Hand-over note: folding crop-spraying quadcopter

I visited a spraying contractor who treats small, wet and steep plots that tractors can't enter. His crews drive a pickup from plot to plot, and one person sets up and flies. He and two dealers would take 3,000 aircraft a year.

What they need:
- A battery quadcopter carrying 10 litres, with 1,300 mm between opposite motors, the class their pilots are trained on.
- Take-off mass of 25 kg at most, with full tank and battery. Above that their licence doesn't hold.
- Ten minutes in the air at full load.
- Up to 4 L/min, over a swath of at least 3 m from 1 m above the crop.
- Folded, it goes into a space 800 x 800 mm and 700 mm high. One person unfolds it without tools in two minutes. Nothing may work loose in flight.
- Arms and propellers must bear 147 N of lift at each rotor.
- A fully loaded landing at 3 g does no damage.
- Air up to 40 °C, dust, fertiliser and pesticide. Crews hose it down every evening.
- The tank is refilled with the battery in place.

What it must take: the crews' own battery packs, 44.4 V and 16 Ah, 4 kg, 165 x 235 mm and 75 mm high, on a plug with two 10 mm contacts.

Cost: the dealers' price leaves us 1,000 euros of factory cost, without battery and hand-held radio. They compare prices closely, so please treat that as firm.

Crews will break arms and propellers in the field. They want to change an arm themselves with ordinary hex keys.

The designer's answer:

**1. What 25 kg asks of each rotor**

Hover takes 25 x 9.81 / 4 = 61 N per rotor. The structure is sized for 147 N, which is 2.4 times that. In a 3 g landing each leg takes 25 x 9.81 x 3 / 4 = 184 N.

**2. A propeller large enough for ten minutes**

Neighbouring motors stand 919 mm apart. A 762 mm propeller leaves 157 mm between discs and needs 459 W of ideal hover power. At 60% overall efficiency, four rotors draw 4 x 765 / 44.4 = 69 A. Using 80% of the pack gives 12.8 Ah / 69 A = 11 minutes. A 610 mm propeller needs 25% more power and lasts under 9 minutes, so it loses.

The motor drives the propeller directly. At 2,800 rpm and 70% rotor efficiency, hover needs 656 W / 293 rad/s = 2.2 N m. An 81 x 18 mm outrunner at 100 rpm/V gives 2.5 N m rated and 5 N m peak, and 4,440 rpm unloaded. Two 6901 bearings carry the 12 mm shaft. Lift goes through a circlip into the lower one.

**3. Getting 1,300 mm into an 800 mm space**

- Fixed arms are 919 + 89 = 1,008 mm over the motors, even with the blades folded.
- Arms that fold down swing the nozzle on a radius of √(350² + 265²) = 439 mm about a hinge 420 mm above the floor. It hits the ground.
- Arms that fold level by 90° still measure about 1,090 mm.
- Arms that fold level by 135° lie along the body's sides. With blades stowed along them, the plan is about 685 x 650 mm.

I take the last. The pivot stands upright, 300 mm from the centre and 30 mm beside the arm. Each folded motor rests on a bracket under the next arm's hinge.

**4. A fold that can't open in flight**

Lift bends the fold with 147 N x 0.35 m = 51 N m, in the upright plane. A toggle latch opposite the pivot lies on the axis of that bending, so it has no lever beyond its own height. A screwed collar closes round both hinge halves in every direction. Its M44 x 2 thread drives a tapered mouth that takes up 0.36 mm of diameter per turn, so wear doesn't become play. An O-ring drags on the barrel against vibration. The price is up to 12 turns per arm.

Here the cost limit decides the material. Eight milled aluminium hinge halves per aircraft would be 24,000 machined pieces a year. I mould them, the inner halves in 30% glass-filled nylon. Their stress has still to be worked out; with a margin under 1.5 they need the outer half's plastic too. For the outer half nylon would be too weak: 80 / 60 MPa = 1.3, where aircraft structure needs 1.5, and a broken arm drops 25 kg. That half is 50% glass-filled polyarylamide, about 150 MPa damp and hot, which gives 150 / 60 = 2.5. It is dearer, more brittle and adds some 0.06 kg per aircraft.

**5. Arms that neither roll nor bend**

The inner arm is a hexagonal 6061 extrusion, 34 mm across flats with a 1.2 mm wall, so it can't turn in its clamp. At the clamp's edge it has 147 x 0.497 = 73 N m, or 63 MPa on 1,160 mm³, against 240 for 6061-T6. A 1.6 mm wall would have 49 MPa, but four arms would weigh 0.1 kg more. The outer arm is a 35 x 32 mm carbon tube. Where it leaves the hinge it has 35 N m, or 28 MPa on 1,268 mm³.

In the body the arm lies on six ribs under a screwed clamp. Ribs and a central well carry its moment across the floor.

**6. Battery and tank on the centre line**

A pack lengthwise behind the tank would sit about 280 mm off centre. That is 11 N m, or 6 N more on each rear rotor, a tenth of hover lift, while rated torque is only 12% above hover. So the tank hangs between the legs with the pack in a bay on top. The bay is 118 mm below the belly, so the 75 mm pack lifts over the tank's edge. The filler stands forward of the body's nose, clear of the pack.

The tank is one HDPE blow moulding, about 314 mm wide. Blind bosses hold its inserts, so no screw pierces the wall.

**7. Legs for a 3 g landing**

Four 19.05 x 1 mm aluminium tubes splay by 20° to skids 484 mm apart. At the socket's mouth a leg has 184 N x 0.116 m = 21 N m, or 88 MPa on 243 mm³. With 1.6 mm walls it would have 60 MPa, but legs and skids would weigh 0.22 kg more. Each leg stands 38 mm deep in a nylon socket with a pinch bolt and a cross bolt.

**8. Swath without a boom**

Nozzles on the centre line with 110° fans cover 2 x tan 55° = 2.9 m from 1 m, short of 3 m. One nozzle under each rotor gives 0.92 + 2.86 = 3.8 m without a boom. Four tips of 1.2 L/min at 3 bar pass 4 L/min at about 2.1 bar, and the pump reaches 3.5 bar. Strainers of 0.3 mm protect the 1.2 mm tips. Each rod hangs in a soft TPU holder and gives way when struck.

**9. Water, heat and current**

The canopy's lip laps over the rim outside a sponge seal squeezed from 3 to 2.1 mm. Boots close the arm windows and slit bungs close the tubes. Each motor controller is potted in the die-cast cup under its motor, whose floor takes the heat through a pad.

Four motors peak at 4 x 53 = 212 A. The plug is rated 220 A and each arm's connector 60 A. Two supply leads and a signal lead run inside each arm, with a loose coil that pays out at the fold. An 8 mm hose runs below.

**Making, at 3,000 aircraft a year**

- Injection moulding: body, canopy, hinges, collars, clamps, blades. Draft is 1° on most walls. Collar and barrel threads are cut afterwards.
- Die casting: motor mounts, caps, stator carriers, bells. Fits and most holes are machined.
- Milling: propeller hubs. Stamping: hub plates.
- Sawn stock: inner arms, legs, skids, spray rods.
- Laser cutting: avionics deck, pump plate.
- Turning, hardening and grinding: rotor shafts. Rubber moulding: arm boots and bungs.
- Etched and soldered boards: distribution board, motor controllers. Die cutting: gaskets, damping pad.
- Blow moulding: tank. Its mould needs split thread jaws and retracting pins.
- Bought: motor kits, bearings, carbon tubes, pump, nozzles, fittings, avionics, caps, fasteners.

**Assembly**

1. Set inserts in the body; fit camera, tail light, antennas and distribution board.
2. Fit sockets and legs, then tank, pump, battery plug and skids.
3. Press the upper bearing into the stator carrier and bond on the stator. Press in the rotor with the inner ring backed, then the lower bearing, and fit shim and circlip. No press force crosses the balls.
4. Solder and pot the controller; fit the motor over it.
5. Build and wire each arm on the bench; push it into the body plugs first and clamp it.
6. Fit cover, deck and avionics, then rods and hoses; test with water.
7. Close the canopy; fit propellers last.

Service: an arm's power plug lies in the well, so canopy, deck and board cover come off first. Four M3 x 16 screws hold deck and cover down together, with plain 8 mm spacers between them; screwed posts there would need a 5.5 mm spanner. The spacers are bonded to the cover, so that none drops into the well. Five hex-key screws then release the arm, and its plug, signal lead and hose are parted.

**Check against the brief**

- 10 L: an estimated 10.6 L to the brim; to be tested on the first blown tank.
- 1,300 mm between motors: met.
- 25 kg: missed. The budget was 10.75 kg dry, but the pieces add up to about 10.9 kg. Leads and arm hoses add 0.5 kg: 6.2 m of 12 AWG at 42 g/m, 0.6 m of 6 AWG at 165 g/m, 2.4 m of hose at 37 g/m and 0.05 kg of thin leads. With 10 kg of liquid and 4 kg of battery that is 25.4 kg. Thin tube in legs, skids and inner arms already saves (31 mm² x 2.58 m + 42 mm² x 0.86 m) x 2.7 g/cm³ = 0.31 kg against 1.6 mm walls. The other 0.4 kg has to come out of body, canopy and tank, about 2.2 kg together. How thin their walls can go, for strength and in the mould, has still to be worked out, and the model doesn't have it. Until then tanks are filled to 9.5 L. These are estimates, so the first aircraft must be weighed before it is filled even that far.
- Ten minutes: 11 by calculation, or about 10.5 with the pump running and air at 40 °C; to be tested.
- 4 L/min and 3 m swath: to be tested, because of hose losses and downwash; the fans' geometry gives 3.8 m.
- Folded space: met, about 685 x 650 x 583 mm against 800 x 800 x 700.
- Two minutes without tools: no tools needed; time to be tested, with up to 48 collar turns.
- Nothing works loose: to be tested by vibration.
- 147 N per rotor: to be tested. The outer hinge has an estimated 60 MPa against about 150 for damp, hot polyarylamide, but that is brittle. The nylon inner hinge and the blades' shanks need the same test, and so does the inner arm's 1.2 mm wall, which may dent under its clamp. At 44.4 V the motors themselves reach only an estimated 120 to 130 N.
- 3 g landing: to be tested, above all the nylon sockets and tees, and denting of the 1 mm tubes under their clamps. The legs have 88 MPa, and the skids, which overhang the legs by 122 mm to the middle of their foam, 184 N x 0.122 m / 243 mm³ = 92 MPa, against 240 for 6061-T6. If one skid takes it all, as on a slope, these double to 176 and 184 MPa, so that case belongs in the test.
- 40 °C, chemicals and hosing: to be tested.
- Refilling with the battery in place: met.
- The crews' pack and plug: met as drawn, with 10 mm contacts and a 170 x 240 mm bay for 165 x 235 mm. Straps of 1.2 mm at both sides leave 2.6 mm of play, to be measured on the first blown tank.
- Arm change with hex keys: met. A 2 mm key frees the canopy, then deck and cover together; a 3 mm key frees the arm.
- 1,000 euros: not costed, so not shown. The whole parts list has to be priced before moulds are ordered. Moulded hinges, die-cast motor parts and the one-piece tank serve it.

Other trade-offs: the motor clamp's cap comes near yield if its M3 screws are overtightened, so they need a torque driver, whose setting must be fixed before production. The folded arms are held by small pips, good for about 20 N, so a 3 m strap with a cam buckle has to come in the box, to go round them on rough roads; the parts list lacks it so far. A potted controller is replaced, not repaired. The tank's wall may thin at sharp places: the moulder has to work out its thickness there before the mould is cut, and where it is too thin the radii must grow.

design.py (build123d, millimetres) builds the pieces and their assembly, and ends with product, the parts list, where each made piece names the folder of its shop programs. Its other words: bodies: what moves as one, the first standing still; joins: how the copies of a body hold; joints: a tree, each at 0 in the pose drawn; stops: copies that meet at the end of a range; cables: drawn only; order: each copy with the way it comes from, and how far; show: about six seconds of the product at work; carries: the load of its use; yearly: how many are made in a year; spec: the ratings, loads, sizes and flows of such a product; drives: what moves each axis; tools: tool points with their payload; balances: it walks, flies, swims or balances. Part 1 of 4:

FILE: design.py
"""Folding crop-spraying quadcopter, 10 litres, 1300 mm between opposite motors. The nose points to -y; the battery bay is empty."""
import functools
import math

from build123d import *


DRAFT = 1  # on mouldings
RIB_DRAFT = 0.6
DIE_DRAFT, DIE_STOCK = 2, 0.5  # on die castings
CLEAR = {3: 3.4, 4: 4.5}  # clearance holes, ISO 273 medium
PINCH = 0.05  # by which a clamp is drawn into its tube
INSERT_L = {3: 5, 4: 8}
SHOULDER_NECK, SHOULDER_THREAD = 2.4, 9.5  # ISO 7379, 6 mm
G_QUARTER, SMA = (13.16, 1.337), (6.35, 0.706)  # diameter and pitch of G1/4 and of 1/4-36

# Layout
VOLTS = 44.4
ARM_Z = 420
MOTOR_R = 650
ARM_BEARINGS = (45, 135, 225, 315)
ROTOR_HANDS = (1, -1, 1, -1)  # 1 turns anticlockwise, seen from above
ROTOR_ANGLES = (88, 89, 94, 95)  # each propeller against its arm

# Centre body and canopy, from the point where the arms' axes meet
BODY_PLAN = ((57, -169), (146, -80), (146, -44), (153, -26), (153, 26), (146, 44), (146, 80), (46, 180))  # half of the rim
BODY_CORNER = 12
NOSE_Y, TAIL_Y, FLANK_X = BODY_PLAN[0][1], BODY_PLAN[-1][1], BODY_PLAN[3][0]
ARM_WALL_R = sum(BODY_PLAN[-1]) / math.sqrt(2)
RIM_Z, BELLY_Z = 32, -34
BODY_WALL, BELLY_CHAMFER = 3, 5
FLOOR_Z = BELLY_Z + BODY_WALL
RIM_LIP, RIM_PLAY, RIM_STEP = 1, 0.8, 3.5  # the canopy's lip laps over the rim, with play for shrinkage, damp and heat
SEAL_W, SEAL_H, SEAL_SQUEEZED = 2.5, 3, 2.1
LIP_EDGE, LEDGE_Z = RIM_Z - RIM_STEP + 0.5, RIM_Z + SEAL_SQUEEZED
RIB, BUTTRESS, LOW_RIB_Z = 1.8, 3.4, -18
CRADLE_Z, CRADLE_HALF = -0.1, 27  # clamp and cradle close on each other once they grip the arm
CRADLE_RIBS = (96, 107, 118, 129, 140, 151)
CLAMP_FROM, CLAMP_TO, CLAMP_WALL, CLAMP_BOSS = 86, 153, 3.5, 12
CLAMP_SCREWS = [(r, s * CRADLE_HALF) for r in CRADLE_RIBS[::4] for s in (-1, 1)]
CROSS_BOLT_R, CANOPY_SCREW_R, CANOPY_SCREW_HOLE = 118, 146, 4.5
CLAMP_TOP, CANOPY_POST = 28, 15
WELL_R, WELL_WALL, WELL_Z, WELL_WAY_D, WELL_WAY_Z = 66, 2.4, 18, 22, -2  # an XT60 plug passes the ways
CANOPY_WALL, CANOPY_LEAN, CANOPY_EDGE, OVER_CANOPY = 2.8, 12, 4, 110
# A facet is a point on it, then the bearing and the rise of its normal; each has its mirror image across x = 0.
ROOF_FACETS = (((57, 0, 85), -31, 68.5), ((57, 0, 85), 20, 70.5))
SPINE_FACETS = (((0, -5, 104), -90, 80), ((0, -5, 104), 90, 82), ((0, -128, 82), -90, 60), ((0, 160, 81), 90, 45), ((42, 0, 104), -7, 40), ((42, 0, 104), 7, 40))
ANTENNA_Y, ANTENNA_OUT, ANTENNA_L, ANTENNA_LEAN = -8, 21, 163, 5
CAMERA_Z, CAMERA_W, CAMERA_H, CAMERA_D, LAMP_X = -13, 103, 41, 20, 32
CAMERA_LUG_X, CAMERA_LUG_Z, CAMERA_LUG_R, CAMERA_LUG_L = 11, 7, 5.5, 10
CAMERA_SCREW_X, CAMERA_SCREW_Y, CAMERA_PORT, TAIL_SCREW_X = 20, 8, 8, 19
TAIL_Z, TAIL_R, TAIL_H, TAIL_PORT = 2, 28, 6, 24
TAIL_GASKET_T, TAIL_GASKET_SQUEEZED, SEALING_WASHER_T = 1.5, 1, 0.5
PORTS = ((102.5, -20), (-102.5, -20))  # grommets in the belly: battery lead, pump lead
PORT_D = 24

# Leads: diameter, and distance of the outer ones from the middle of their bundle
BATTERY_LEAD, ARM_LEAD, PUMP_LEAD, SIGNAL_LEAD = (8.5, 4.4), (4.3, 8.5), (2.2, 2.4), (2.5, 10)
# Signal, plus and minus, each with its angle round the arm: all lie on the pivot's side of the bolts and pins, where their plugs pass.
ARM_LEADS = ((*SIGNAL_LEAD, 58), (*ARM_LEAD, 22), (*ARM_LEAD, -22))
COIL_FROM, COIL_R, COIL_PITCH, COIL_TURNS = 154, 11.5, 44, 2  # 75 mm of slack for the fold

# Boards
BOARD_T = 1.6
BOARD_Z, BOARD_R, BOARD_POST = -24, 58, 50
BOARD_HOLES = ((50, 0), (0, 50), (-50, 0), (0, -50))
SOCKET_R, SOCKET_BEARINGS = 33, (*ARM_BEARINGS, 180, 270)  # XT60 sockets: four arms, pump, power module
SOCKET_PITCH, SOCKET_PIN, SOCKET_H, PLUG_H = 7.2, 4.5, 8, 12  # AMASS XT60
MAIN_PADS, MAIN_PAD_D = ((35, 8), (35, -8)), 6
COVER_WALL, DECK_SPACER, DECK_T = 2, 8, 2
COVER_Z = BOARD_Z + BOARD_T + BOARD_POST
COVER_DEPTH = COVER_Z - WELL_Z - 0.5
DECK_Z = COVER_Z + COVER_WALL + DECK_SPACER
DECK_W, DECK_L, DECK_CORNER, DECK_WAY_R, DECK_WAY_D = 156, 220, 40, 76, 22
PAD_SIZE, AUTOPILOT, POWER_MODULE, RECEIVER, SATELLITE = (48, 68, 3), (52, 72, 16), (54, 36, 15), (22, 56, 14), (50, 14)
POWER_MODULE_Y, RECEIVER_X, LEAD_Z = -80, -66, 9
SATELLITE_Y, STAND_D, STAND_H = 135, 30, 21  # the compass stands high in the tail, as far as can be from the heavy currents

# Arms; the hinge is measured from the arm's axis beside the pivot
HEX_AF, HEX_WALL, HEX_FROM, HEX_L = 34, 1.2, 85, 216
BOOT_W, BOOT_H, BOOT_SKIRT, BOOT_L, BOOT_WALL, BOOT_SQUEEZE = 64, 55, 7, 22, 2.5, 0.5
BUNG_R, BUNG_L, BUNG_SLIT = 126, 8, 0.8
PIVOT_R, PIVOT_Y, PIVOT_D, FOLD = 300, 30, 6, 135
SLEEVE_FROM, SLEEVE_AF, HINGE_FACE = -38, 41, 4
HINGE_BOLTS = (-29, -13)
FORK_IN, FORK_OUT, LUG_R, FOLD_BOLT_L = 10.8, 15.5, 7, 30
KNUCKLE_WEB, KNUCKLE_WEBS = 3.2, ((-60, 2, 15), (-40, 5, 24))  # bearing, distance from the pivot and length of each
NOSE_TO, NOSE_R, WEDGE_D = 48, 18.6, 46.4
WEDGE_L, WEDGE_GRIP, WEDGE_TAPER = 14, 11, 0.18  # one turn of the collar takes up 0.36 mm of diameter
LOCK_D, LOCK_PITCH, LOCK_FROM, LOCK_TO, LOCK_TURNS = 44, 2, 30, 75, 12  # thread M44 x 2
THREAD_FROM, THREAD_TO = NOSE_TO + 3, LOCK_TO - 2.5  # the collar's thread stops short of the nose and the barrel's of the lip, so that the wedge seats first
LOCK_SPARE = 90  # degrees by which the collar is tightened after it touches
COLLAR_D, COLLAR_L, COLLAR_RIBS = 49.4, 52, 12
SOCKET_TO, SOCKET_D = 110, 41
CORD, CORD_GROOVE, CORD_AT = 1.5, 2, 47.5  # O-ring in the collar's lip
CORD_GROOVE_D = SOCKET_D + 2 * 0.8 * CORD
TUBE_PINS = (96, 289)  # through hinge and motor mount
TUBE_D, TUBE_BORE, TUBE_FROM, TUBE_L = 35, 32, 68, 230
BRACKET_T = 3.5
SHELF_DROP, SHELF_L, RAMP_L, RAMP, PIP_D, PIP_H = 1.2, 14, 9.5, 25, 8, 1.5  # the unlocked arm droops 3 mm

# Motor, from the point where its axis meets the arm's; the arm lies toward -x
MOUNT_D, MOUNT_BOTTOM, MOUNT_TOP, MOUNT_WALL, MOUNT_STEP = 86, -20, 8, 2.4, 1.5
TUBE_END = PIVOT_R + TUBE_FROM + TUBE_L - MOTOR_R
JAW_FROM, JAW_TO, JAW_R, JAW_EAR, JAW_LUG = -92, -67, 19.7, 6, 6
JAW_GAP = 0.15  # half of the slit: the tips of ear and lug meet once the tube is gripped
JAW_BORE = TUBE_D + 0.04
JAW_SCREWS = [(x, s * 23) for x in (-85, -74) for s in (-1, 1)]
CARRIER_Z, CARRIER_D, CARRIER_RIM, CARRIER_WEB = 2, 82, 5.5, 2.5
MOTOR_SCREW_R, MOTOR_SCREW_SEAT = 34.5, -2
POST_D, POST_H, POST_BORE, STATOR_SEAT = 30, 27, 21.5, 10.5
BEARING_BORE, BEARING_D, BEARING_W = 12, 24, 6  # 6901
BEARING_SEAT = BEARING_D - 0.008  # M7
STATOR_D, STATOR_H, STATOR_SLOTS, MAGNETS = 81, 18, 36, 42
RING_D, RING_BORE, RING_Z, RING_H = 87, 84.8, 9, 26
BELL_Z = RING_Z + RING_H
BELL_D, BELL_T, BELL_WEB, BELL_SEAT, BELL_SPIGOT = 89, 3, 0.6, 5.5, 3
BELL_SPIGOT_D, BELL_BORE = RING_BORE - 0.05, BEARING_BORE + 0.02  # play for retaining compound
BELL_NOSE = BELL_Z - CARRIER_Z - POST_H
SHAFT_L, SHAFT_HEAD, SHAFT_HEAD_H, SHAFT_GROOVE = 42, 16, 3, 39
GROOVE_D, GROOVE_W = 11.5, 1.1  # for a DIN 471 circlip
CONTROLLER_Z, CONTROLLER_D = -14, 77
CONTROLLER_SCREWS = ((0, 33), (0, -33))
SUPPLY_PADS, PHASE_PADS, LEAD_HOLE = ((-33, 6), (-33, -6)), ((32, 10), (32, 0), (32, -10)), 2.8
SIGNAL_PAD, LAMP_PAD = (-25, 0), (-33, 0)
LINK_CANS, CAN_D = ((9.4, 24.4), (9.4, -24.4), (-22.5, 11.7), (-22.5, -11.7), (-9, -14.2), (-10, -25.6)), 10.4
PART_FIELDS = (((14, 0), (28, 35, 2.8)), ((-12.5, 0), (10, 10, 1.8)), ((-7, 22), (18, 21, 4.6)))  # bridge, processor and supplies: middle and size
CONTROLLER_TOP = CONTROLLER_Z + BOARD_T
THERMAL_PAD, THERMAL_PAD_X, THERMAL_PAD_SQUEEZED = (20, 32, 1.5), 18, 1.3
PEDESTAL_Z = CONTROLLER_Z - THERMAL_PAD_SQUEEZED  # the floor rises under the bridge and takes its heat
WEIR_X, WEIR_Z = -42, -7  # the cup is potted up to the weir in its cable way
NAV_LAMP_X, MOUNT_PIN_X = -46, PIVOT_R + TUBE_PINS[1] - MOTOR_R
DRAINS = [Pos(NAV_LAMP_X - 1, 0) * Rot(180 + s * 35, 0, 0) * Pos(0, 0, JAW_R - 0.5) for s in (-1, 1)]  # for what runs off the potting or down the tube

# Propeller
HUB_D, HUB_FOOT, HUB_ARM, HUB_W, HUB_PCD, BLADE_PIVOT = 38, 6.5, 7, 20, 26, 36
ROOT_T, ROOT_R, WASHER_T, HUB_PLATE_T = 6, 16, 1, 2.28
BUSH_D, BUSH_GRIP = 12, 0.02  # spreads the blade's 2.5 kN over its eye
HUB_H = HUB_FOOT + HUB_ARM + ROOT_T + 2 * WASHER_T
PROP_D, PROP_PITCH, CAMBER = 762, 203, 0.06  # the camber, as a share of the chord
# radius, leading edge, trailing edge, thickness, share of the full pitch, height of the leading edge
BLADE_ROWS = ((53, 16, -16, 5.8, 0, 0), (64, 17, -19, 5.7, 0.2, 0.3), (80, 20, -29, 5.2, 0.55, 0.8), (100, 24, -39, 4.6, 0.85, 1), (125, 25, -42, 4.4, 1, 1), (160, 24, -39, 4.2, 1, 1),
              (210, 23, -35, 3.8, 1, 1), (270, 20, -28, 3.1, 1, 0.7), (330, 15, -20, 2.4, 1, 0.4), (362, 10, -15, 1.9, 1, 0.2), (PROP_D / 2, 2, -10, 1.4, 1, 0))
BLADE_EDGE, BLADE_BOLT_L, BLADE_STOW, BLADE_SWING = 0.9, 16, 90, 99.5

# Spray rods
ROD_D, ROD_WALL, ROD_TOP, ROD_L = 14.287, 1.2, -27, 180  # 9/16 inch tube
ROD_INLET_Z, ROD_INLET_D = -89, 9
HOLDER_L, HOLDER_D, HOLDER_FLANGE, HOLDER_FLANGE_T, HOLDER_SCREW_Y = 53, 20, 37, 5, 16
HOLDER_BORE, ROD_CATCH_Z, ROD_CATCH_D = ROD_D - 0.5, -37, 4
SPACER_D, WIDE_WASHER_T = 6, 0.8
VALVE_BEARINGS, NOZZLE_SCREW, NOZZLE_LUG = (180, 0, 275, 180), (12, 3.5, 11), 10

# Landing gear; a leg is measured upward from the skid's axis
SKID_X, SKID_Z, SKID_L = 242, 21, 556
FOAM_L, FOAM_BORE = 188, 18.6
LEG_Y, LEG_SPLAY, LEG_FROM, LEG_L = 62, 20, 12, 366
LEG_D, LEG_WALL = 19.05, 1
LEG_BOLT_DOWN, LEG_BOLT_SEAT, LEG_SOCKET_BORE = 13, 14, LEG_D + 0.03
LEG_SOCKET_D, LEG_SOCKET_L, LEG_FLANGE_T, LEG_BLEND = 25, 38, 4.5, 1.5
PINCH_DOWN, PINCH_X, PINCH_SEAT, PINCH_SLIT, PINCH_SLIT_L = 32, -15.5, 6, 2, 20
LEG_SCREW_XS, LEG_SCREW_Y = (-15, 19), 18
LEG_FLANGE_SCREWS = [(x, s * LEG_SCREW_Y) for x in LEG_SCREW_XS for s in (-1, 1)]
SHELL_R, SLIT, EAR_X = 12.5, 0.25, 16
EAR_TOP = SLIT + INSERT_L[3]
SADDLE_H, TEE_H, TEE_W, TEE_SCREWS = 24, 42, 36, (16.5, 35)
TANK_CLAMP_AT, PLUG_AT, PUMP_CLAMPS_AT = 250, 318, (54, 134)
PLUG_SEAT, MAIN_PLUG, MAIN_CONTACT, BOOT_TAIL = 15, (26, 28, 18), 10, 22
PLATE_T, PLATE_W, PLATE_BAR, PLATE_WAIST = 2.66, 92, 12, 58
PLATE_SLOT, PLATE_SLOT_XS, PLATE_EYE = (10, 4), (25, 38), (32, 41)
PUMP_AT, PUMP_SIDE, PUMP_BLOCK, PUMP_PORT_Z = 82, 8, (54, 50, 46), 15
PUMP_SCREWS = [(s * 15, z) for s in (-1, 1) for z in (-4, 18)]

# Tank, from the middle of its widest level
TANK_Z, TANK_WALL, TANK_EDGE, TANK_BLEND, TANK_TOP = 200, 3, 8, 5, 79
CAP_TOP, CAP_LEAN, CAP_D, CAP_H, CAP_WALL, CAP_RIBS, CAP_TURNS = (0, -228, 102), 16, 99, 23, 2.5, 24, 3
TANK_SIDES = (((158, 0, 0), 0, 17), ((158, 97, 0), 45, 13), ((158, -97, 0), -45, 13), ((0, 160, 0), 90, 8), ((0, -166, 0), -90, 8), ((95, -156, 0), -75, 9),
              ((0, -168, -15), -90, -CAP_LEAN - DRAFT))  # the front draws along the filler's axis
TANK_BOTTOM = (((158, 0, 0), 0, -49), ((0, -170, -36), -90, -54), ((0, 164, -38), 90, -66), ((0, -110, -79), 90, -87),
               ((154, -92, -2), -20, -50), ((154, 92, -2), 20, -50))
BAY_HALF, BAY_FLOOR, BAY_FRONT, BAY_REAR = 85, 68, -128, 112  # takes a pack of 165 x 235
LIP_HALF, LIP_Z, CHANNEL_HALF, CHANNEL_FLOOR, CHANNEL_FROM = 97, 76, 25, 61, -90  # the lip stops the pack; the channel drains the bay
STRAP_YS, STRAP_W, STRAP_T, STRAP_SCREW_X = (-62, 48), 25, 1.2, 11
TANK_INSERT_D, TANK_INSERT_L, TANK_INSERT_HEAD, TANK_INSERT_FLANGE, PIN_TIP = 10, 8, 16, 1, 4
CREASE_FROM, CREASE_TO, CREASE_D = (168, 0, -10), (56, 0, -97), 24
POCKET_W, POCKET_FOOT, POCKET_FLARE = 40, 18, 19
VENT_D, VENT_PITCH, VENT_L = 8, 1.25, 8  # thread M8
NECK_D, NECK_PITCH, NECK_L, NECK_MOUTH, GASKET_T, GASKET_SEAT = 94, 6, 16, 80, 2, 90  # canister thread 94 x 6
THREAD_TURNS, THREAD_PLAY, GASKET_SQUEEZED = 1.25, 0.6, 0.8 * GASKET_T
STRAINER_RIM, MESH = 1.4, 0.3  # 50 mesh, a quarter of the tips' bore
SUMP_Y, SUMP_D, SPOUT_Z, SPOUT_L = -92, 60, -106, 12
SPOUT_D, SPOUT_PITCH, SPOUT_HOLE = 30, 5, 21.5  # canister thread 30 x 5
SNOUT_CHIN = (0, -272, 48)

# Hoses and push-in fittings
HOSE_D, SUCTION_D, ROD_HOSE_D = 8, 10, 6
FITTING_REACH, FITTING_STOP = 16, 6  # from a fitting's middle to its mouth, and to the end of the hose inside
ROD_HOSE_RISE, REDUCER_AT = 37, 47
ARM_CLIPS, LEG_CLIP_AT, WIRE_CLIP_AT, CLIP_T = (230, 472), 284, 195, 1
ELBOW_DROP, COUPLER_X, PUMP_TEE_X, TOP_TEE = 14, -54, -58, (145, -72, 346)

UP = (Align.CENTER, Align.CENTER, Align.MIN)
DOWN = (Align.CENTER, Align.CENTER, Align.MAX)


def tan(degrees):
    return math.tan(math.radians(degrees))


def heading(bearing, rise=0):
    """A unit vector: bearing from +x about z, rise above the level."""
    return Vector(1, 0, 0).rotate(Axis.Y, -rise).rotate(Axis.Z, bearing)


def post(d, root, tip, draft=DRAFT):
    """A boss or core pin along z, d across at its tip and wider at its root."""
    h = abs(tip - root)
    return Solid.make_cone(d / 2 + h * tan(draft), d / 2, h, Plane((0, 0, root), x_dir=(1, 0, 0), z_dir=(0, 0, tip - root)))


def bar(length, width, root, tip, corner=0, draft=DRAFT):
    """A rib or pad standing along z, length by width at its tip and wider at its root."""
    more = abs(tip - root) * tan(draft)
    with BuildPart() as rib:
        with BuildSketch(Plane((0, 0, root), x_dir=(1, 0, 0), z_dir=(0, 0, tip - root))) as outline:
            Rectangle(length + 2 * more, width + 2 * more)
            if corner:
                fillet(outline.vertices(), corner + more)
        extrude(amount=abs(tip - root), taper=draft)
    return rib.part.solid()


def rod(d, start, end, d_end=None):
    """A cylinder or cone between two points."""
    way = Vector(end) - Vector(start)
    plane = Plane(start, z_dir=way)
    return Solid.make_cone(d / 2, d_end / 2, way.length, plane) if d_end else Solid.make_cylinder(d / 2, way.length, plane)


def along_x(d, x0, x1, d_end=None):
    return rod(d, (x0, 0, 0), (x1, 0, 0), d_end)


def turned(*profile):
    """A body of revolution about z from (diameter, z) corners."""
    return Solid.revolve(Face(Wire.make_polygon([(d / 2, 0, z) for d, z in profile])), 360, Axis.Z)


def hexagon(across_flats, x):
    """The inner arm's outline, or one parallel to it, across x."""
    with BuildSketch(Plane.YZ.offset(x)) as sketch:
        RegularPolygon(across_flats / 2, 6, major_radius=False)
        fillet(sketch.vertices(), 5 + (across_flats - HEX_AF) / 2)
    return sketch.sketch.face()


def hex_bar(across_flats, x0, x1, at_end=None):
    if at_end:
        return Solid.make_loft([hexagon(across_flats, x0).outer_wire(), hexagon(at_end, x1).outer_wire()], ruled=True)
    return Solid.extrude(hexagon(across_flats, x0), (x1 - x0, 0, 0))


def faceted(facets, inset, edge):
    """The convex body behind the facets, inset from them, with rounded edges."""
    with BuildPart() as block:
        Box(420, 700, 420)
        for (x, y, z), bearing, rise in facets:
            for side in (1, -1) if x else (1,):
                normal = heading(90 + side * (bearing - 90), rise)
                split(bisect_by=Plane(Vector(side * x, y, z) - normal * edge, z_dir=normal), keep=Keep.BOTTOM)
        offset(amount=edge - inset)
    return block.part


def on_wall(bearing, reach, z, across=0):
    """A place on the body's leaning wall: z points out of it, y up along it."""
    out = heading(bearing)
    spot = out * (reach - (RIM_Z - z) * tan(DRAFT)) + heading(bearing + 90) * across + Vector(0, 0, z)
    return Plane(spot, x_dir=heading(bearing + 90), z_dir=heading(bearing, -DRAFT)).location


ARM_TURNS = [Rot(0, 0, bearing) for bearing in ARM_BEARINGS]
CAMERA_SEAT = on_wall(270, -NOSE_Y, CAMERA_Z)
TAIL_SEAT = on_wall(90, TAIL_Y, TAIL_Z)
ANTENNA_SEATS = [on_wall(0, FLANK_X, 0, ANTENNA_Y), on_wall(180, FLANK_X, 0, -ANTENNA_Y)]
LEG_FLANGE_Z = ARM_Z + BELLY_Z
LEG_FLANGE_X = SKID_X - (LEG_FLANGE_Z - SKID_Z) * tan(LEG_SPLAY)
LEG_TOP_DOWN = (LEG_FLANGE_Z - SKID_Z) / math.cos(math.radians(LEG_SPLAY)) - LEG_FROM - LEG_L
LEG_SIDES = [(0, -LEG_Y), (0, LEG_Y), (180, -LEG_Y), (180, LEG_Y)]  # front right, rear right, rear left, front left
LEGS = [Rot(0, 0, turn) * Pos(SKID_X, y, SKID_Z) * Rot(0, -LEG_SPLAY, 0) for turn, y in LEG_SIDES]  # z up the leg, x outward
LEG_FLANGES = [Rot(0, 0, turn) * Pos(LEG_FLANGE_X, y) for turn, y in LEG_SIDES]
LEG_SCREWS = [flange * Pos(screw) for flange in LEG_FLANGES for screw in LEG_FLANGE_SCREWS]
TANK_NUTS = [Pos(0, 0, -TANK_Z) * leg * Pos(-SADDLE_H - TANK_INSERT_FLANGE, 0, TANK_CLAMP_AT) * Rot(0, 90, 0) for leg in LEGS]
STRAP_NUTS = [Pos(s * STRAP_SCREW_X, y, CHANNEL_FLOOR) for y in STRAP_YS for s in (-1, 1)]
NECK_DROP = CAP_WALL + 2 * GASKET_SQUEEZED + STRAINER_RIM
NECK = Pos(CAP_TOP) * Rot(CAP_LEAN, 0, 0) * Pos(0, 0, -NECK_DROP)  # the mouth of the filler neck
SPOUT = Pos(0, SUMP_Y, SPOUT_Z) * Rot(180, 0, 0)  # the mouth of the outlet
FOLDED_MOTOR = Vector(PIVOT_R, PIVOT_Y) + Vector(MOTOR_R - PIVOT_R, -PIVOT_Y).rotate(Axis.Z, FOLD)


# ---------------------------------------------------------------- centre body

def plan(inset, z):
    """The corners of the body's outline at height z, inset from the rim."""
    corners = [Vector(x, y, z) for x, y in (*BODY_PLAN, *[(-x, y) for x, y in reversed(BODY_PLAN)])]
    inward = [(b - a).normalized().rotate(Axis.Z, 90) for a, b in zip(corners, corners[1:] + corners[:1])]
    return [corner + (inward[k - 1] + inward[k]) * (inset / (1 + inward[k - 1].dot(inward[k]))) for k, corner in enumerate(corners)]


def hull(low, high):
    """The body's outline carried from one (inset, z) to another, with rounded corners."""
    lower, upper = plan(*low), plan(*high)
    walls = [(lower[k - 1], lower[k], upper[k], upper[k - 1]) for k in range(len(lower))]
    with BuildPart() as block:
        add(Solid(Shell([Face(Wire.make_polygon(corners)) for corners in (lower[::-1], upper, *walls)])))
        fillet(block.edges().group_by(Axis.Z)[1], BODY_CORNER)
    return block.part


def band(outer, inner, low, high, draft=DRAFT):
    """A strip round the body's outline between two insets at its top, leaning inward as it rises."""
    lean = (high - low) * tan(draft)
    return hull((outer - lean, low), (outer, high)) - hull((inner - lean, low), (inner, high))


def tub(inset):
    with BuildPart() as block:
        add(hull((inset + (RIM_Z - BELLY_Z - inset) * tan(DRAFT), BELLY_Z + inset), (inset, RIM_Z)))
        chamfer(block.edges().group_by(Axis.Z)[0], BELLY_CHAMFER - 0.6 * inset)
    return block.part


def octagon(apothem, root, tip, draft):
    """Apothem at the tip; wider at the root."""
    with BuildPart() as prism:
        with BuildSketch(Plane((0, 0, root), x_dir=(1, 0, 0), z_dir=(0, 0, tip - root))):
            RegularPolygon(apothem + abs(tip - root) * tan(draft), 8, major_radius=False, rotation=22.5)
        extrude(amount=abs(tip - root), taper=draft)
    return prism.part


def cradle():
    """The grid of ribs that one inner arm lies in"""
    root = FLOOR_Z - 1
    with BuildPart() as grid:
        with Locations(*[((WELL_R + ARM_WALL_R) / 2 + 0.5, s * CRADLE_HALF) for s in (-1, 1)]):
            add(bar(ARM_WALL_R - WELL_R, RIB - 0.4, root, WELL_Z, draft=RIB_DRAFT))
        with Locations(*[((WELL_R + CRADLE_RIBS[0]) / 2 + 0.5, s * CRADLE_HALF) for s in (-1, 1)]):
            add(bar(CRADLE_RIBS[0] - WELL_R, BUTTRESS, root, WELL_Z, draft=RIB_DRAFT))
        with BuildSketch(Plane.XZ):  # the side ribs dip under the clamp, and rise to the well and to the wall
            Polygon((WELL_R + WELL_WALL, WELL_Z), (CLAMP_FROM - 0.5, CRADLE_Z), (CLAMP_TO + 0.5, CRADLE_Z), (ARM_WALL_R - BODY_WALL, WELL_Z), align=None)
        extrude(amount=2 * CRADLE_HALF, both=True, mode=Mode.SUBTRACT)
        with Locations(*[(r, 0) for r in CRADLE_RIBS]):
            add(bar(RIB, 2 * CRADLE_HALF, root, CRADLE_Z, draft=RIB_DRAFT))
        with Locations(((WELL_R + ARM_WALL_R) / 2 + 0.5, 0)):
            add(bar(ARM_WALL_R - WELL_R, RIB, root, -HEX_AF / 2, draft=RIB_DRAFT))
        with Locations(*CLAMP_SCREWS):
            add(post(10, root, CRADLE_Z, RIB_DRAFT))
        with Locations((CROSS_BOLT_R, 0)):
            add(post(10, root, -HEX_AF / 2))
            add(post(4.1, -HEX_AF / 2, root, RIB_DRAFT), mode=Mode.SUBTRACT)
        add(hex_bar(HEX_AF, HEX_FROM, ARM_WALL_R + 5), mode=Mode.SUBTRACT)
        with Locations(*CLAMP_SCREWS):
            add(post(4.1, CRADLE_Z, root, RIB_DRAFT), mode=Mode.SUBTRACT)
        with Locations(*[(x, y, CRADLE_Z) for x, y in CLAMP_SCREWS], (CROSS_BOLT_R, 0, -HEX_AF / 2)):
            Hole(2.5, INSERT_L[4] + 1)
    return grid.part


def wall_holes():
    """Place and diameter of the holes for camera, tail light and antennas."""
    holes = [(seat, 6.5) for seat in ANTENNA_SEATS]  # SMA bulkhead
    holes += [(CAMERA_SEAT * Pos(0, CAMERA_SCREW_Y), CAMERA_PORT), *[(CAMERA_SEAT * Pos(s * CAMERA_SCREW_X, CAMERA_SCREW_Y), CLEAR[3]) for s in (-1, 1)]]
    return holes + [(TAIL_SEAT, TAIL_PORT), *[(TAIL_SEAT * Pos(s * TAIL_SCREW_X, 0), CLEAR[3]) for s in (-1, 1)]]


def arm_window():
    return hex_bar(HEX_AF + 0.6, ARM_WALL_R - 6, ARM_WALL_R + 2, HEX_AF + 1)


def well_way():
    """Takes an arm's leads through the wall of the well"""
    return Pos(0, 0, WELL_WAY_Z) * along_x(WELL_WAY_D, WELL_R - 3, ARM_WALL_R, WELL_WAY_D + 3)


@functools.cache
def body_moulding():
    root = FLOOR_Z - 1
    with BuildPart() as body:
        with Locations(*ARM_TURNS):
            add(cradle())
        with PolarLocations(0, 4):  # two rings of ribs and the unbroken well carry the arms' moments across the body
            with Locations((WELL_R + 61, 0)):
                add(bar(120, RIB, root, LOW_RIB_Z, draft=RIB_DRAFT))
            for r in CRADLE_RIBS[::4]:
                with Locations(((r + CRADLE_HALF) / math.sqrt(2), 0)):
                    add(bar(RIB, (r - CRADLE_HALF - 4) * math.sqrt(2), root, CRADLE_Z, draft=RIB_DRAFT))
        add(octagon(WELL_R + WELL_WALL, root, WELL_Z, RIB_DRAFT))
        add(octagon(WELL_R - 0.5, WELL_Z, root, RIB_DRAFT), mode=Mode.SUBTRACT)
        with Locations(*LEG_FLANGES), Locations((12, -LEG_SCREW_Y), (12, LEG_SCREW_Y)):  # tie the legs' bosses to ribs and wall
            add(bar(54, RIB, root, LOW_RIB_Z, draft=RIB_DRAFT))
        with Locations(*BOARD_HOLES):
            add(post(8, root, BOARD_Z))
        with Locations(*LEG_SCREWS):
            add(post(10, root, BELLY_Z + INSERT_L[4] + 4))
        add(tub(BODY_WALL / 2), mode=Mode.INTERSECT)
        add(tub(0) - tub(BODY_WALL))
        add(band(-2, RIM_LIP + RIM_PLAY, RIM_Z - RIM_STEP, RIM_Z), mode=Mode.SUBTRACT)  # leaves the tongue that presses the seal
        with Locations(*[(x, y, BOARD_Z) for x, y in BOARD_HOLES]):
            Hole(2, BOARD_Z - FLOOR_Z)
        with Locations(*[screw * Pos(0, 0, BELLY_Z) for screw in LEG_SCREWS]):
            Hole(2.5, INSERT_L[4] + 1.5)
        with Locations(*PORTS):
            add(post(PORT_D, FLOOR_Z, BELLY_Z), mode=Mode.SUBTRACT)
        with Locations(*ARM_TURNS):
            add([arm_window(), well_way()], mode=Mode.SUBTRACT)
    return body.part


def make_centre_body():
    with BuildPart() as body:
        add(body_moulding())
        add([place * rod(d, (0, 0, 1), (0, 0, -BODY_WALL - 1)) for place, d in wall_holes()], mode=Mode.SUBTRACT)
    return body.part


@functools.cache
def canopy_form(inset):
    """A hipped roof and a raised spine on leaning walls."""
    with BuildPart() as form:
        add(faceted((*ROOF_FACETS, ((0, -100, 82), -90, 60)), inset, CANOPY_EDGE))
        add(faceted(SPINE_FACETS, inset, CANOPY_EDGE))
        add(hull(*[(inset + (z - LEDGE_Z) * tan(CANOPY_LEAN), z) for z in (LIP_EDGE, OVER_CANOPY)]), mode=Mode.INTERSECT)
    return form.part


def canopy_wells(d, z):
    return [turn * Pos(CANOPY_SCREW_R, 0) * post(d, z + 30, z, 3) for turn in ARM_TURNS]


def make_canopy():
    seat, ledge = CLAMP_TOP + CANOPY_POST, RIM_LIP + SEAL_W + 0.3
    with BuildPart() as canopy:
        add(canopy_form(0))
        add(hull((-0.2, LIP_EDGE - 1), (1.3, OVER_CANOPY)), mode=Mode.INTERSECT)
        add(hull((RIM_LIP - 0.1, LIP_EDGE), (RIM_LIP, LEDGE_Z)), mode=Mode.SUBTRACT)  # leaves the lip that sheds spray over the seam
        add((canopy_form(CANOPY_WALL) & hull((ledge - 0.2, LIP_EDGE - 1), (ledge + 3, OVER_CANOPY))) - canopy_wells(14, seat), mode=Mode.SUBTRACT)
        add(canopy_wells(9, seat + CANOPY_WALL), mode=Mode.SUBTRACT)
        with Locations(*[turn * Pos(CANOPY_SCREW_R, 0, seat) for turn in ARM_TURNS]):
            Hole(CANOPY_SCREW_HOLE / 2, 5)
    return canopy.part


def make_body_seal():
    with BuildPart() as seal:
        add(band(RIM_LIP + 0.2, RIM_LIP + 0.2 + SEAL_W, -SEAL_H, 0, 0))
    return seal.part


def make_arm_clamp():
    """The ribbed upper half of an arm socket"""
    middle, length, top = (CLAMP_FROM + CLAMP_TO) / 2 - CROSS_BOLT_R, CLAMP_TO - CLAMP_FROM, HEX_AF / 2 + CLAMP_WALL
    screws = [(x - CROSS_BOLT_R, y) for x, y in CLAMP_SCREWS]
    with BuildPart() as clamp:
        add(hex_bar(HEX_AF + 2 * CLAMP_WALL, -50, 50))
        with Locations((middle, 0)):
            add(bar(length - 2, 80, -CRADLE_Z, top + 1), mode=Mode.INTERSECT)
            add(bar(length, 2 * CRADLE_HALF + 12, -CRADLE_Z, CLAMP_WALL, 5))
        with Locations(*screws):
            add(post(8.6, 1, CLAMP_BOSS))
        with Locations(*[(r - CROSS_BOLT_R, 0) for r in CRADLE_RIBS[::4]]):
            add(bar(RIB + 0.4, 2 * CRADLE_HALF, 1, CLAMP_BOSS - 0.5))
        with Locations(*[(r - CROSS_BOLT_R, 0) for r in CRADLE_RIBS[1:4]]):
            add(bar(RIB, 2 * CRADLE_HALF + 6, 1, top - 1))
        with Locations(*[(0, s * y) for s in (-1, 1) for y in (18, CRADLE_HALF + 2)]):
            add(bar(CRADLE_RIBS[3] - CRADLE_RIBS[1], RIB, 1, top - 1))
        with Locations((CANOPY_SCREW_R - CROSS_BOLT_R, 0)):
            add(post(8, top - 1, CLAMP_TOP))
            with Locations((0, 0, CLAMP_TOP)):
                Hole(2, 7)
        add(hex_bar(HEX_AF, -50, 50), mode=Mode.SUBTRACT)
        Hole(CLEAR[4] / 2)
        with Locations(*screws):
            add(post(CLEAR[4], 0, CLAMP_BOSS), mode=Mode.SUBTRACT)
    return clamp.part


def boot_form(inset):
    with BuildPart() as form:
        for x, less in ((-1, 0), (BOOT_SKIRT - 0.4 * inset, 0.5)):
            with BuildSketch(Plane.YZ.offset(x)):
                RectangleRounded(BOOT_W - 2 * (inset + less), BOOT_H - 2 * (inset + less), 9 - inset)
        with BuildSketch(Plane.YZ.offset(BOOT_L - inset)):
            RectangleRounded(HEX_AF + 10 - inset, HEX_AF + 4 - inset, 14 - inset)
        loft(ruled=True)
    return form.part


def make_arm_boot():
    """Seals the arm's window; its lip grips the hexagonal tube."""
    with BuildPart() as boot:
        add(boot_form(0))
        add(boot_form(BOOT_WALL), mode=Mode.SUBTRACT)
        add(hex_bar(0.95 * HEX_AF, 0, BOOT_L + 1), mode=Mode.SUBTRACT)
        split(bisect_by=Plane((0, 0, 0), z_dir=heading(0, -DRAFT)))
    return boot.part


BUNG_AF = HEX_AF - 2 * HEX_WALL + 2 * BOOT_SQUEEZE


def bung_hollow():
    return hex_bar(BUNG_AF - 2 * BOOT_WALL, 0, BUNG_L - BOOT_WALL, BUNG_AF - 2 * BOOT_WALL - 0.4)


def make_arm_bung():
    """Shuts the tube beyond the cross bolt against the spray that enters at the fold. The finished leads slip in through slits that the tube squeezes shut"""
    with BuildPart() as bung:
        add(hex_bar(BUNG_AF, 0, BUNG_L, BUNG_AF - 0.4))
        add(bung_hollow(), mode=Mode.SUBTRACT)
        for d, radius, turn in ARM_LEADS:
            with Locations(Rot(turn, 0, 0) * Pos(0, radius)):
                add(along_x(d - BOOT_SQUEEZE, 0, BUNG_L), mode=Mode.SUBTRACT)
                Box(BUNG_L, BUNG_AF / 2, BUNG_SLIT, align=(Align.MIN, Align.MIN, Align.CENTER), mode=Mode.SUBTRACT)
    return bung.part


def cover_notches():
    return [place * bar(12, 28, -COVER_DEPTH - 1, -0.5, draft=3) for place in PolarLocations(WELL_R, 4)]


def make_board_cover():
    """Lid of the power well, notched for the leads"""
    with BuildPart() as cover:
        add(octagon(WELL_R + COVER_WALL - 1, -COVER_DEPTH, COVER_WALL, 2))
        fillet(cover.edges().group_by(Axis.Z)[-1], 3)
        add(octagon(WELL_R - 1, -COVER_DEPTH, 0, 2), mode=Mode.SUBTRACT)
        add(cover_notches(), mode=Mode.SUBTRACT)
        with Locations(*BOARD_HOLES):
            Hole(CLEAR[3] / 2)
    return cover.part


def make_avionics_deck():
    with BuildPart() as deck:
        with BuildSketch():
            RectangleRounded(DECK_W, DECK_L, DECK_CORNER)
            RectangleRounded(SATELLITE[0], SATELLITE_Y + STAND_D / 2 + 2, STAND_D / 2, align=(Align.CENTER, Align.MIN))
            with PolarLocations(DECK_WAY_R, 4, ARM_BEARINGS[0]):  # signal leads go down to the arms
                Circle(DECK_WAY_D / 2, mode=Mode.SUBTRACT)
            with Locations(*BOARD_HOLES):
                Circle(CLEAR[3] / 2, mode=Mode.SUBTRACT)
        extrude(amount=DECK_T)
    return deck.part


def make_damping_pad():
    with BuildPart() as pad:
        with BuildSketch():
            RectangleRounded(*PAD_SIZE[:2], 4)
        extrude(amount=PAD_SIZE[2])
    return pad.part


SOCKET_PLACES = [Rot(0, 0, bearing) * Pos(SOCKET_R, 0) for bearing in SOCKET_BEARINGS]


def make_distribution_board():
    with BuildPart() as board:
        with BuildSketch():
            RegularPolygon(BOARD_R, 8, major_radius=False, rotation=22.5)
            with Locations(*BOARD_HOLES):
                Circle(1.6, mode=Mode.SUBTRACT)
            with Locations(*[place * Pos(0, s * SOCKET_PITCH / 2) for place in SOCKET_PLACES for s in (-1, 1)]):
                Circle(SOCKET_PIN / 2, mode=Mode.SUBTRACT)
            with Locations(*MAIN_PADS):
                Circle(MAIN_PAD_D / 2, mode=Mode.SUBTRACT)
        extrude(amount=BOARD_T)
    return board.part


def make_controller_board():
    """Motor controller, notched round the mount's bosses"""
    with BuildPart() as board:
        with BuildSketch():
            Circle(CONTROLLER_D / 2)
            with PolarLocations(MOTOR_SCREW_R + 8, 4, 45):
                SlotOverall(30, 14, mode=Mode.SUBTRACT)
            with Locations(*CONTROLLER_SCREWS):
                Circle(1.6, mode=Mode.SUBTRACT)
            with Locations(*SUPPLY_PADS, *PHASE_PADS):
                Circle(LEAD_HOLE / 2, mode=Mode.SUBTRACT)
        extrude(amount=BOARD_T)
    return board.part


def tail_outline(inset, less=0):
    with BuildSketch() as outline:
        RegularPolygon(TAIL_R - 1.15 * inset - less, 6)
        fillet(outline.vertices(), 4 - inset)
    return outline.sketch


def tail_form(inset):
    with BuildPart() as form:
        loft([Pos(0, 0, z) * tail_outline(inset, less) for z, less in ((TAIL_GASKET_SQUEEZED, 0), (2, 0.05), (TAIL_H - inset, 1.5 - inset / 2))], ruled=True)
    return form.part


def make_tail_gasket():
    """Closed-cell sponge with one adhesive face"""
    with BuildPart() as gasket:
        extrude(tail_outline(-0.5) - tail_outline(3), TAIL_GASKET_T)
    return gasket.part


def make_tail_lens():
    """Hexagonal status light with a way to the USB port"""
    with BuildPart() as lens:
        add(tail_form(0) - tail_form(2))
        with Locations((TAIL_SCREW_X, 0), (-TAIL_SCREW_X, 0)):
            add(post(7, TAIL_H - 1, 0))
            add(post(CLEAR[3], TAIL_H, 0), mode=Mode.SUBTRACT)
        with Locations((0, -5)):
            add(bar(13, 7, TAIL_H + 1, 0, 3), mode=Mode.SUBTRACT)  # clears a USB-C plug
    return lens.part


# ---------------------------------------------------------------- arms and folds

INNER_ARM_HOLES = [r - HEX_FROM for r in (CROSS_BOLT_R, *[PIVOT_R + x for x in HINGE_BOLTS])]


def make_inner_arm():
    with BuildPart() as arm:
        extrude(hexagon(HEX_AF, 0) - hexagon(HEX_AF - 2 * HEX_WALL, 0), HEX_L)
        with Locations(*[(x, 0) for x in INNER_ARM_HOLES]):
            Hole(2.1)
    return arm.part


def nose_zone(play):
    """The room that the inner half's nose takes out of the barrel."""
    with BuildPart() as zone:
        for x, edge in ((HINGE_FACE - 1, -2), (NOSE_TO + play, -5)):
            with BuildSketch(Plane.YZ.offset(x)):
                Polygon((-30, -30), (edge + 2, -30), (edge, 0), (edge + 2, 30), (-30, 30), align=None)
        loft(ruled=True)
        add(along_x(2 * NOSE_R - 1, HINGE_FACE - 2, NOSE_TO + 1, 2 * NOSE_R), mode=Mode.SUBTRACT)
    return zone.part


def barrel(start, play=0):
    """The nose's outside, on whose taper the collar's mouth wedges; with play, the barrel's."""
    wide, narrow = WEDGE_D - play, WEDGE_D - play - WEDGE_TAPER * WEDGE_L
    return Rot(0, 90, 0) * turned((0, start), (wide, start), (wide, LOCK_FROM), (narrow, LOCK_FROM + WEDGE_L), (narrow, NOSE_TO), (0, NOSE_TO))


def hex_socket():
    """Epoxy beds the tube in its draft."""
    return hex_bar(HEX_AF + 1, SLEEVE_FROM, HEX_FROM + HEX_L - PIVOT_R, HEX_AF + 0.3)


def fork_slot():
    return Pos(0, PIVOT_Y) * Rot(-90, 0, 0) * bar(50, 2 * FORK_IN - 0.4, 40, -15, draft=RIB_DRAFT) - hex_bar(SLEEVE_AF, SLEEVE_FROM, 40)


def inner_hinge_body():
    """Sleeve on the hexagonal tube, fork for the pivot, and a half-round nose."""
    with BuildPart() as hinge:
        add(barrel(HINGE_FACE - 1) & nose_zone(0))
        add(hex_bar(SLEEVE_AF, SLEEVE_FROM, HINGE_FACE))
        for s in (-1, 1):
            with BuildSketch(Plane.XY.offset(s * (FORK_IN - 0.3))):
                with BuildLine():
                    CenterArc((0, PIVOT_Y), LUG_R, 0, 150)
                    Polyline(Vector(0, PIVOT_Y) + heading(150) * LUG_R, (-19, 11), (HINGE_FACE - 1, 11), (HINGE_FACE - 1, 20), (LUG_R, PIVOT_Y - 3), (LUG_R, PIVOT_Y))
                make_face()
            extrude(amount=s * (FORK_OUT - FORK_IN + 0.3), taper=DRAFT)
        add(fork_slot(), mode=Mode.SUBTRACT)
        add(hex_socket(), mode=Mode.SUBTRACT)
        add(along_x(28, -1, HINGE_FACE), mode=Mode.SUBTRACT)  # cable way
        with Locations(*[(x, 0) for x in HINGE_BOLTS]):
            Hole(2.1)
    return hinge.part


def make_inner_hinge():
    with BuildPart() as hinge:
        add(inner_hinge_body())
        with Locations((0, PIVOT_Y)):
            Hole((PIVOT_D + 0.03) / 2)
    return hinge.part


def outer_hinge_cores():
    """The cable way from the hinge's face, and the tube's socket with three ribs that stop the tube."""
    floor = NOSE_TO + 3
    with BuildPart() as socket:
        add(along_x(TUBE_D, floor, SOCKET_TO, TUBE_D + 1.1))
        for turn in (0, 120, 240):
            with Locations(Rot(turn, 0, 0) * Pos(0, 0, TUBE_D / 2) * Rot(0, 90, 0)):
                add(bar(3, 2, floor, TUBE_FROM), mode=Mode.SUBTRACT)
    wide = along_x(37, HINGE_FACE, floor, 36).split(Plane((HINGE_FACE, 0.5, 0), z_dir=heading(90 + DRAFT)))
    return along_x(29.6, HINGE_FACE, floor, 28.6) + wide, socket.part


def outer_hinge_body():
    """Knuckle, threaded barrel with a rebate for the nose, and socket for the folding tube."""
    start, half = HINGE_FACE + 0.3, FORK_IN - 0.2
    with BuildPart() as hinge:
        add([barrel(start, 0.1), along_x(LOCK_D - 1.3 * LOCK_PITCH, NOSE_TO, THREAD_TO), along_x(LOCK_D, NOSE_TO + 2 * LOCK_PITCH, THREAD_TO)])
        chamfer(hinge.faces().sort_by(Axis.X)[-1].outer_wire().edges(), 1.2)
        add(along_x(SOCKET_D, THREAD_TO, SOCKET_TO))
        chamfer(hinge.edges().sort_by(Axis.X)[-1], 1)
        for s in (-1, 1):
            with Locations((0, PIVOT_Y)):
                add(post(2 * LUG_R - 0.6, 0, s * half))
            for bearing, aside, length in KNUCKLE_WEBS:  # two splayed webs box the knuckle to the barrel
                with Locations(Pos(0, PIVOT_Y) * Rot(0, 0, bearing) * Pos(length / 2, aside)):
                    add(bar(length, KNUCKLE_WEB, 0, s * half))
        add(nose_zone(0.3), mode=Mode.SUBTRACT)
        add(outer_hinge_cores(), mode=Mode.SUBTRACT)
    return hinge.part


def make_outer_hinge():
    with BuildPart() as hinge:
        add(outer_hinge_body())
        with Locations((0, PIVOT_Y)):
            Hole((PIVOT_D + 0.1) / 2)
        with Locations((TUBE_PINS[0], 0)):
            Hole(1.5)
    return hinge.part


def collar_groove():
    return make_ring(SOCKET_D + 0.3, CORD_GROOVE_D, CORD_AT - CORD_GROOVE / 2, CORD_AT + CORD_GROOVE / 2)

def make_lock_collar():
    """Screws along the barrel, and its tapered mouth squeezes the nose against it. An O-ring drags on the socket at every turn, so that vibration cannot unscrew it."""
    mouth, lip = THREAD_FROM - LOCK_FROM, LOCK_TO - LOCK_FROM
    with BuildPart() as collar:
        add(turned((WEDGE_D + 0.6, 0), (COLLAR_D + 0.8, 0), (COLLAR_D - 0.8, lip + 1), (SOCKET_D + 4, COLLAR_L), (SOCKET_D + 0.6, COLLAR_L),
                   (SOCKET_D + 0.3, lip), (LOCK_D, lip), (LOCK_D, mouth), (LOCK_D + 0.15, mouth), *[(WEDGE_D - PINCH - WEDGE_TAPER * z, z) for z in (WEDGE_GRIP, 0.5)]))
        with PolarLocations(COLLAR_D / 2 - 0.4, COLLAR_RIBS):
            add(bar(1.6, 6, 0, lip - 6))
        add(collar_groove(), mode=Mode.SUBTRACT)
    return collar.part


def make_collar_ring():
    with BuildPart() as ring:
        Torus((SOCKET_D + CORD) / 2, CORD / 2)
    return ring.part


BRACKET_STOP = Vector(FOLDED_MOTOR.Y - PIVOT_R, MOUNT_D / 2 - FOLDED_MOTOR.X)


def over_shelf():
    """The room above the bracket's foot, shelf and ramp."""
    knee = BRACKET_STOP.Y - SHELF_L
    with BuildPart() as room:
        with BuildSketch(Plane.YZ):
            Polygon((knee - 20, 40), (knee - 20, -SHELF_DROP - 20 * tan(RAMP)), (knee, -SHELF_DROP), (BRACKET_STOP.Y + 5, -SHELF_DROP), (BRACKET_STOP.Y + 12, 0), (20, 0), (20, 40), align=None)
        extrude(amount=45, both=True)
    return room.part


def make_transport_bracket():
    """L-shaped rest under the hinge: the neighbouring arm's motor rides up its ramp, meets its upright, and drops with a screw well over its pip."""
    x, stop, _ = BRACKET_STOP
    tip, well = stop - SHELF_L - RAMP_L, stop - MOUNT_D / 2 + MOTOR_SCREW_R
    with BuildPart() as bracket:
        with BuildSketch() as outline:
            Polygon((-35, -6), (-20, -24), (-16, tip), (8, tip), (8, stop + 8), (-5, 6), (-35, 6), align=None)
            fillet(outline.vertices(), 4)
        extrude(amount=-3 * BRACKET_T, taper=2)
        add(over_shelf(), mode=Mode.SUBTRACT)
        add(Pos(0, 0, -BRACKET_T) * over_shelf(), mode=Mode.INTERSECT)
        for d, y, z in ((PIP_D, well, 0), (PIP_D / 4, well + PIP_H, PIP_H)):  # gentle on the way in, 45 degrees on the way out
            with BuildSketch(Plane((x, y, z - SHELF_DROP))):
                Circle(d / 2)
        loft()
        with Locations((x, stop + BRACKET_T / 2)):
            add(bar(16, BRACKET_T, -SHELF_DROP, SLEEVE_AF / 2 + 1, 1))
        with Locations(*[(x, 0) for x in HINGE_BOLTS]):
            Hole(CLEAR[4] / 2)
    return bracket.part


def make_folding_tube():
    with BuildPart() as tube:
        add(along_x(TUBE_D, 0, TUBE_L) - along_x(TUBE_BORE, 0, TUBE_L))
        with Locations(*[(x - TUBE_FROM, 0) for x in TUBE_PINS]):
            Hole(1.5)
    return tube.part


# ---------------------------------------------------------------- motors and propellers

MOTOR_SCREWS = [tuple(heading(45 + 90 * k) * MOTOR_SCREW_R)[:2] for k in range(4)]
HUB_SCREWS = [tuple(heading(45 + 90 * k) * HUB_PCD / 2)[:2] for k in range(4)]
HOLDER_SCREWS = [(0, s * HOLDER_SCREW_Y) for s in (-1, 1)]


def mount_room():
    """The controller's room in the motor mount, round its bosses"""
    floor = MOUNT_BOTTOM + MOUNT_WALL
    with BuildPart() as room:
        add(post(MOUNT_D - 6.6, MOUNT_TOP + 1, floor, DIE_DRAFT))
        fillet(room.edges().sort_by(Axis.Z)[0], 2)
        with PolarLocations(MOTOR_SCREW_R + 4, 4, 45):
            add(bar(20, 12, floor - 1, CARRIER_Z + 0.5, 5.9, DIE_DRAFT), mode=Mode.SUBTRACT)
        with Locations(*CONTROLLER_SCREWS):
            add(post(7, floor - 1, CONTROLLER_Z, 4), mode=Mode.SUBTRACT)
        with Locations(*HOLDER_SCREWS):
            add(post(7, floor - 1, CONTROLLER_Z - 1, 4), mode=Mode.SUBTRACT)
        with Locations((THERMAL_PAD_X, 0)):
            add(bar(*THERMAL_PAD[:2], floor - 1, PEDESTAL_Z, 3, 8), mode=Mode.SUBTRACT)
    return room.part


def mount_core():
    """The tube's bore as cast, and the cable way that leads on over the weir."""
    with BuildPart() as core:
        add(along_x(TUBE_BORE, TUBE_END, -30, TUBE_BORE - 1.6))
        split(bisect_by=Plane((TUBE_END, 0, 1), z_dir=heading(0, 90 - DIE_DRAFT)), keep=Keep.BOTTOM)
        with BuildSketch(Plane.XZ):
            Polygon((WEIR_X, WEIR_Z), (WEIR_X, MOUNT_BOTTOM), (0, MOUNT_BOTTOM), (0, WEIR_Z - WEIR_X * tan(DIE_DRAFT)), align=None)
        extrude(amount=TUBE_BORE, both=True, mode=Mode.SUBTRACT)
        add(along_x(TUBE_D - 0.5, JAW_FROM, TUBE_END, TUBE_D - 2.6))
    return core.part


def screw_wells():
    return [Pos(x, y) * post(7.6, MOUNT_BOTTOM, MOTOR_SCREW_SEAT, DIE_DRAFT) for x, y in MOTOR_SCREWS]


@functools.cache
def mount_casting():
    step = MOUNT_BOTTOM + MOUNT_STEP
    with BuildPart() as mount:
        add(turned((0, step), (MOUNT_D - 1.2, step), (MOUNT_D, 0), (MOUNT_D - 0.5, MOUNT_TOP), (0, MOUNT_TOP)))
        fillet(mount.edges().sort_by(Axis.Z)[0], 1.2)
        add(post(MOUNT_D - 6, step, MOUNT_BOTTOM, 20))
        with BuildPart():
            add(along_x(2 * JAW_R, JAW_TO, TUBE_END + 3))
            for x, bearing in ((JAW_TO, 0), (TUBE_END + 3, 180)):
                split(bisect_by=Plane((x, 0, 0), z_dir=heading(bearing, -DIE_DRAFT)))
        add(along_x(2 * JAW_R - 1, TUBE_END, -30).split(Plane.XY.offset(3.5), Keep.BOTTOM))
        add(along_x(2 * JAW_R, JAW_FROM, JAW_TO).split(Plane.XY.offset(-JAW_GAP), Keep.BOTTOM))
        split(bisect_by=Plane((JAW_FROM + 0.01, 0, 0), z_dir=heading(0, DIE_DRAFT)))
        with Locations(((JAW_FROM + JAW_TO) / 2, 0)):
            add(bar(19, 54, -JAW_GAP, -JAW_GAP - JAW_LUG, 3.9, DIE_DRAFT))
        with Locations((NAV_LAMP_X, 0)):
            add(bar(25, 14, -14, MOUNT_BOTTOM - 0.5, 6, 4))
        add([mount_room(), mount_core(), *screw_wells()], mode=Mode.SUBTRACT)
    return mount.part


def make_motor_mount():
    """Cup for the controller, with the lower jaw of the tube clamp."""
    with BuildPart() as mount:
        add(mount_casting())
        add(along_x(JAW_BORE, JAW_FROM - 1, TUBE_END), mode=Mode.SUBTRACT)
        add(rod(CARRIER_D, (0, 0, CARRIER_Z), (0, 0, MOUNT_TOP + 1)), mode=Mode.SUBTRACT)  # pilot for the stator carrier
        with Locations(*[(x, y, 0) for x, y in MOTOR_SCREWS]):
            Hole(CLEAR[4] / 2, 5)
        with Locations(*JAW_SCREWS, *CONTROLLER_SCREWS, *HOLDER_SCREWS):
            Hole(1.5)  # tapped M3
        with Locations((MOUNT_PIN_X, 0)):
            Hole(1.5)
        with Locations(*DRAINS):
            Hole(1.5, 5)
        with Locations((NAV_LAMP_X, 0, MOUNT_BOTTOM)):
            Hole(3, 8)
    return mount.part


def make_mount_cap():
    length = JAW_TO - JAW_FROM - 2.5
    with BuildPart() as cap:
        add(along_x(2 * JAW_R, -length, length) & bar(length, 60, JAW_GAP, JAW_R + 1, draft=DIE_DRAFT))
        add(bar(19, 54, JAW_GAP, JAW_GAP + JAW_EAR, 3.9, 3))
        add(along_x(TUBE_D - PINCH, -length, length), mode=Mode.SUBTRACT)
        with Locations(*[(x - (JAW_FROM + JAW_TO) / 2, y) for x, y in JAW_SCREWS]):
            add(post(CLEAR[3] - 0.1, JAW_GAP + JAW_EAR, 0, 3), mode=Mode.SUBTRACT)
    return cap.part


def carrier_windows():
    return [Rot(0, 0, 90 * k) * Pos(28, 0) * bar(13, 24, CARRIER_WEB + 0.1, -1, 4, 5) for k in range(4)]


def carrier_body(stock):
    """Web, rim and bearing post, with stock on the faces that are turned"""
    lean = 0.9 if stock else 0
    more = 2 * stock
    with BuildPart() as carrier:
        add(turned((POST_BORE - more, -stock), (CARRIER_D - 0.1 + more + lean / 2, -stock), (CARRIER_D - 0.1 + more, CARRIER_RIM), (CARRIER_D - 5, CARRIER_RIM), (CARRIER_D - 6, CARRIER_WEB),
                   (POST_D + 6, CARRIER_WEB), (POST_D + 3.6, CARRIER_WEB + 1.2), (POST_D + 3, STATOR_SEAT + stock), (POST_D - 0.04 + more + lean, STATOR_SEAT + stock),
                   (POST_D - 0.04 + more, POST_H + stock), (POST_BORE - more - 2 * lean, POST_H + stock)))
        with PolarLocations(MOTOR_SCREW_R + 0.5, 4, 45):
            add(bar(9.4, 8.4, 1, CARRIER_RIM + 0.5, 3, 5))
        add(carrier_windows(), mode=Mode.SUBTRACT)  # air and phase leads
    return carrier.part


def make_stator_carrier():
    with BuildPart() as carrier:
        add(carrier_body(0))
        for z, way in ((0, 1), (POST_H, -1)):  # bearing seats, with a lead-in
            add(turned((0, z), (BEARING_SEAT + 0.6, z), (BEARING_SEAT, z + way * 0.3), (BEARING_SEAT, z + way * BEARING_W), (0, z + way * BEARING_W)), mode=Mode.SUBTRACT)
        chamfer(carrier.edges().group_by(Axis.Z)[-1].sort_by(SortBy.RADIUS)[-1], 0.5)
        with Locations(*MOTOR_SCREWS):
            Hole(2)  # tapped M4
    return carrier.part


def bell_windows():
    return [Rot(0, 0, 60 * k) * Pos(29.5, 0) * bar(12, 18, BELL_T + 0.1, 0, 4.5, 5) for k in range(6)]


def bell_body(stock):
    """Spoked top of the rotor, with stock on the faces that are turned."""
    lean = 0.4 if stock else 0
    more = 2 * stock
    bore = BELL_BORE - more
    with BuildPart() as bell:
        add(turned((bore - 3 * lean, -BELL_NOSE - stock), (15.4, -BELL_NOSE - stock), (15.8, -BELL_NOSE + 1.5), (18, -BELL_SPIGOT), (19, BELL_WEB), (RING_BORE - 5.4, BELL_WEB), (RING_BORE - 4.4, -BELL_SPIGOT),
                   (BELL_SPIGOT_D + more, -BELL_SPIGOT), (BELL_SPIGOT_D + more + lean, -stock), (BELL_D, -stock), (BELL_D - 0.2, BELL_T - 1), (BELL_D - 2.2, BELL_T),
                   (HUB_D + 2, BELL_T), (HUB_D - 0.8 * stock, BELL_SEAT + stock), (bore, BELL_SEAT + stock)))
        with Locations(*HUB_SCREWS):
            add(post(8.6, 1, -BELL_SPIGOT + 0.5, 5))
        add(bell_windows(), mode=Mode.SUBTRACT)
    return bell.part


def make_rotor_bell():
    with BuildPart() as bell:
        add(bell_body(0))
        with Locations(*HUB_SCREWS):
            Hole(2)  # tapped M4
    return bell.part
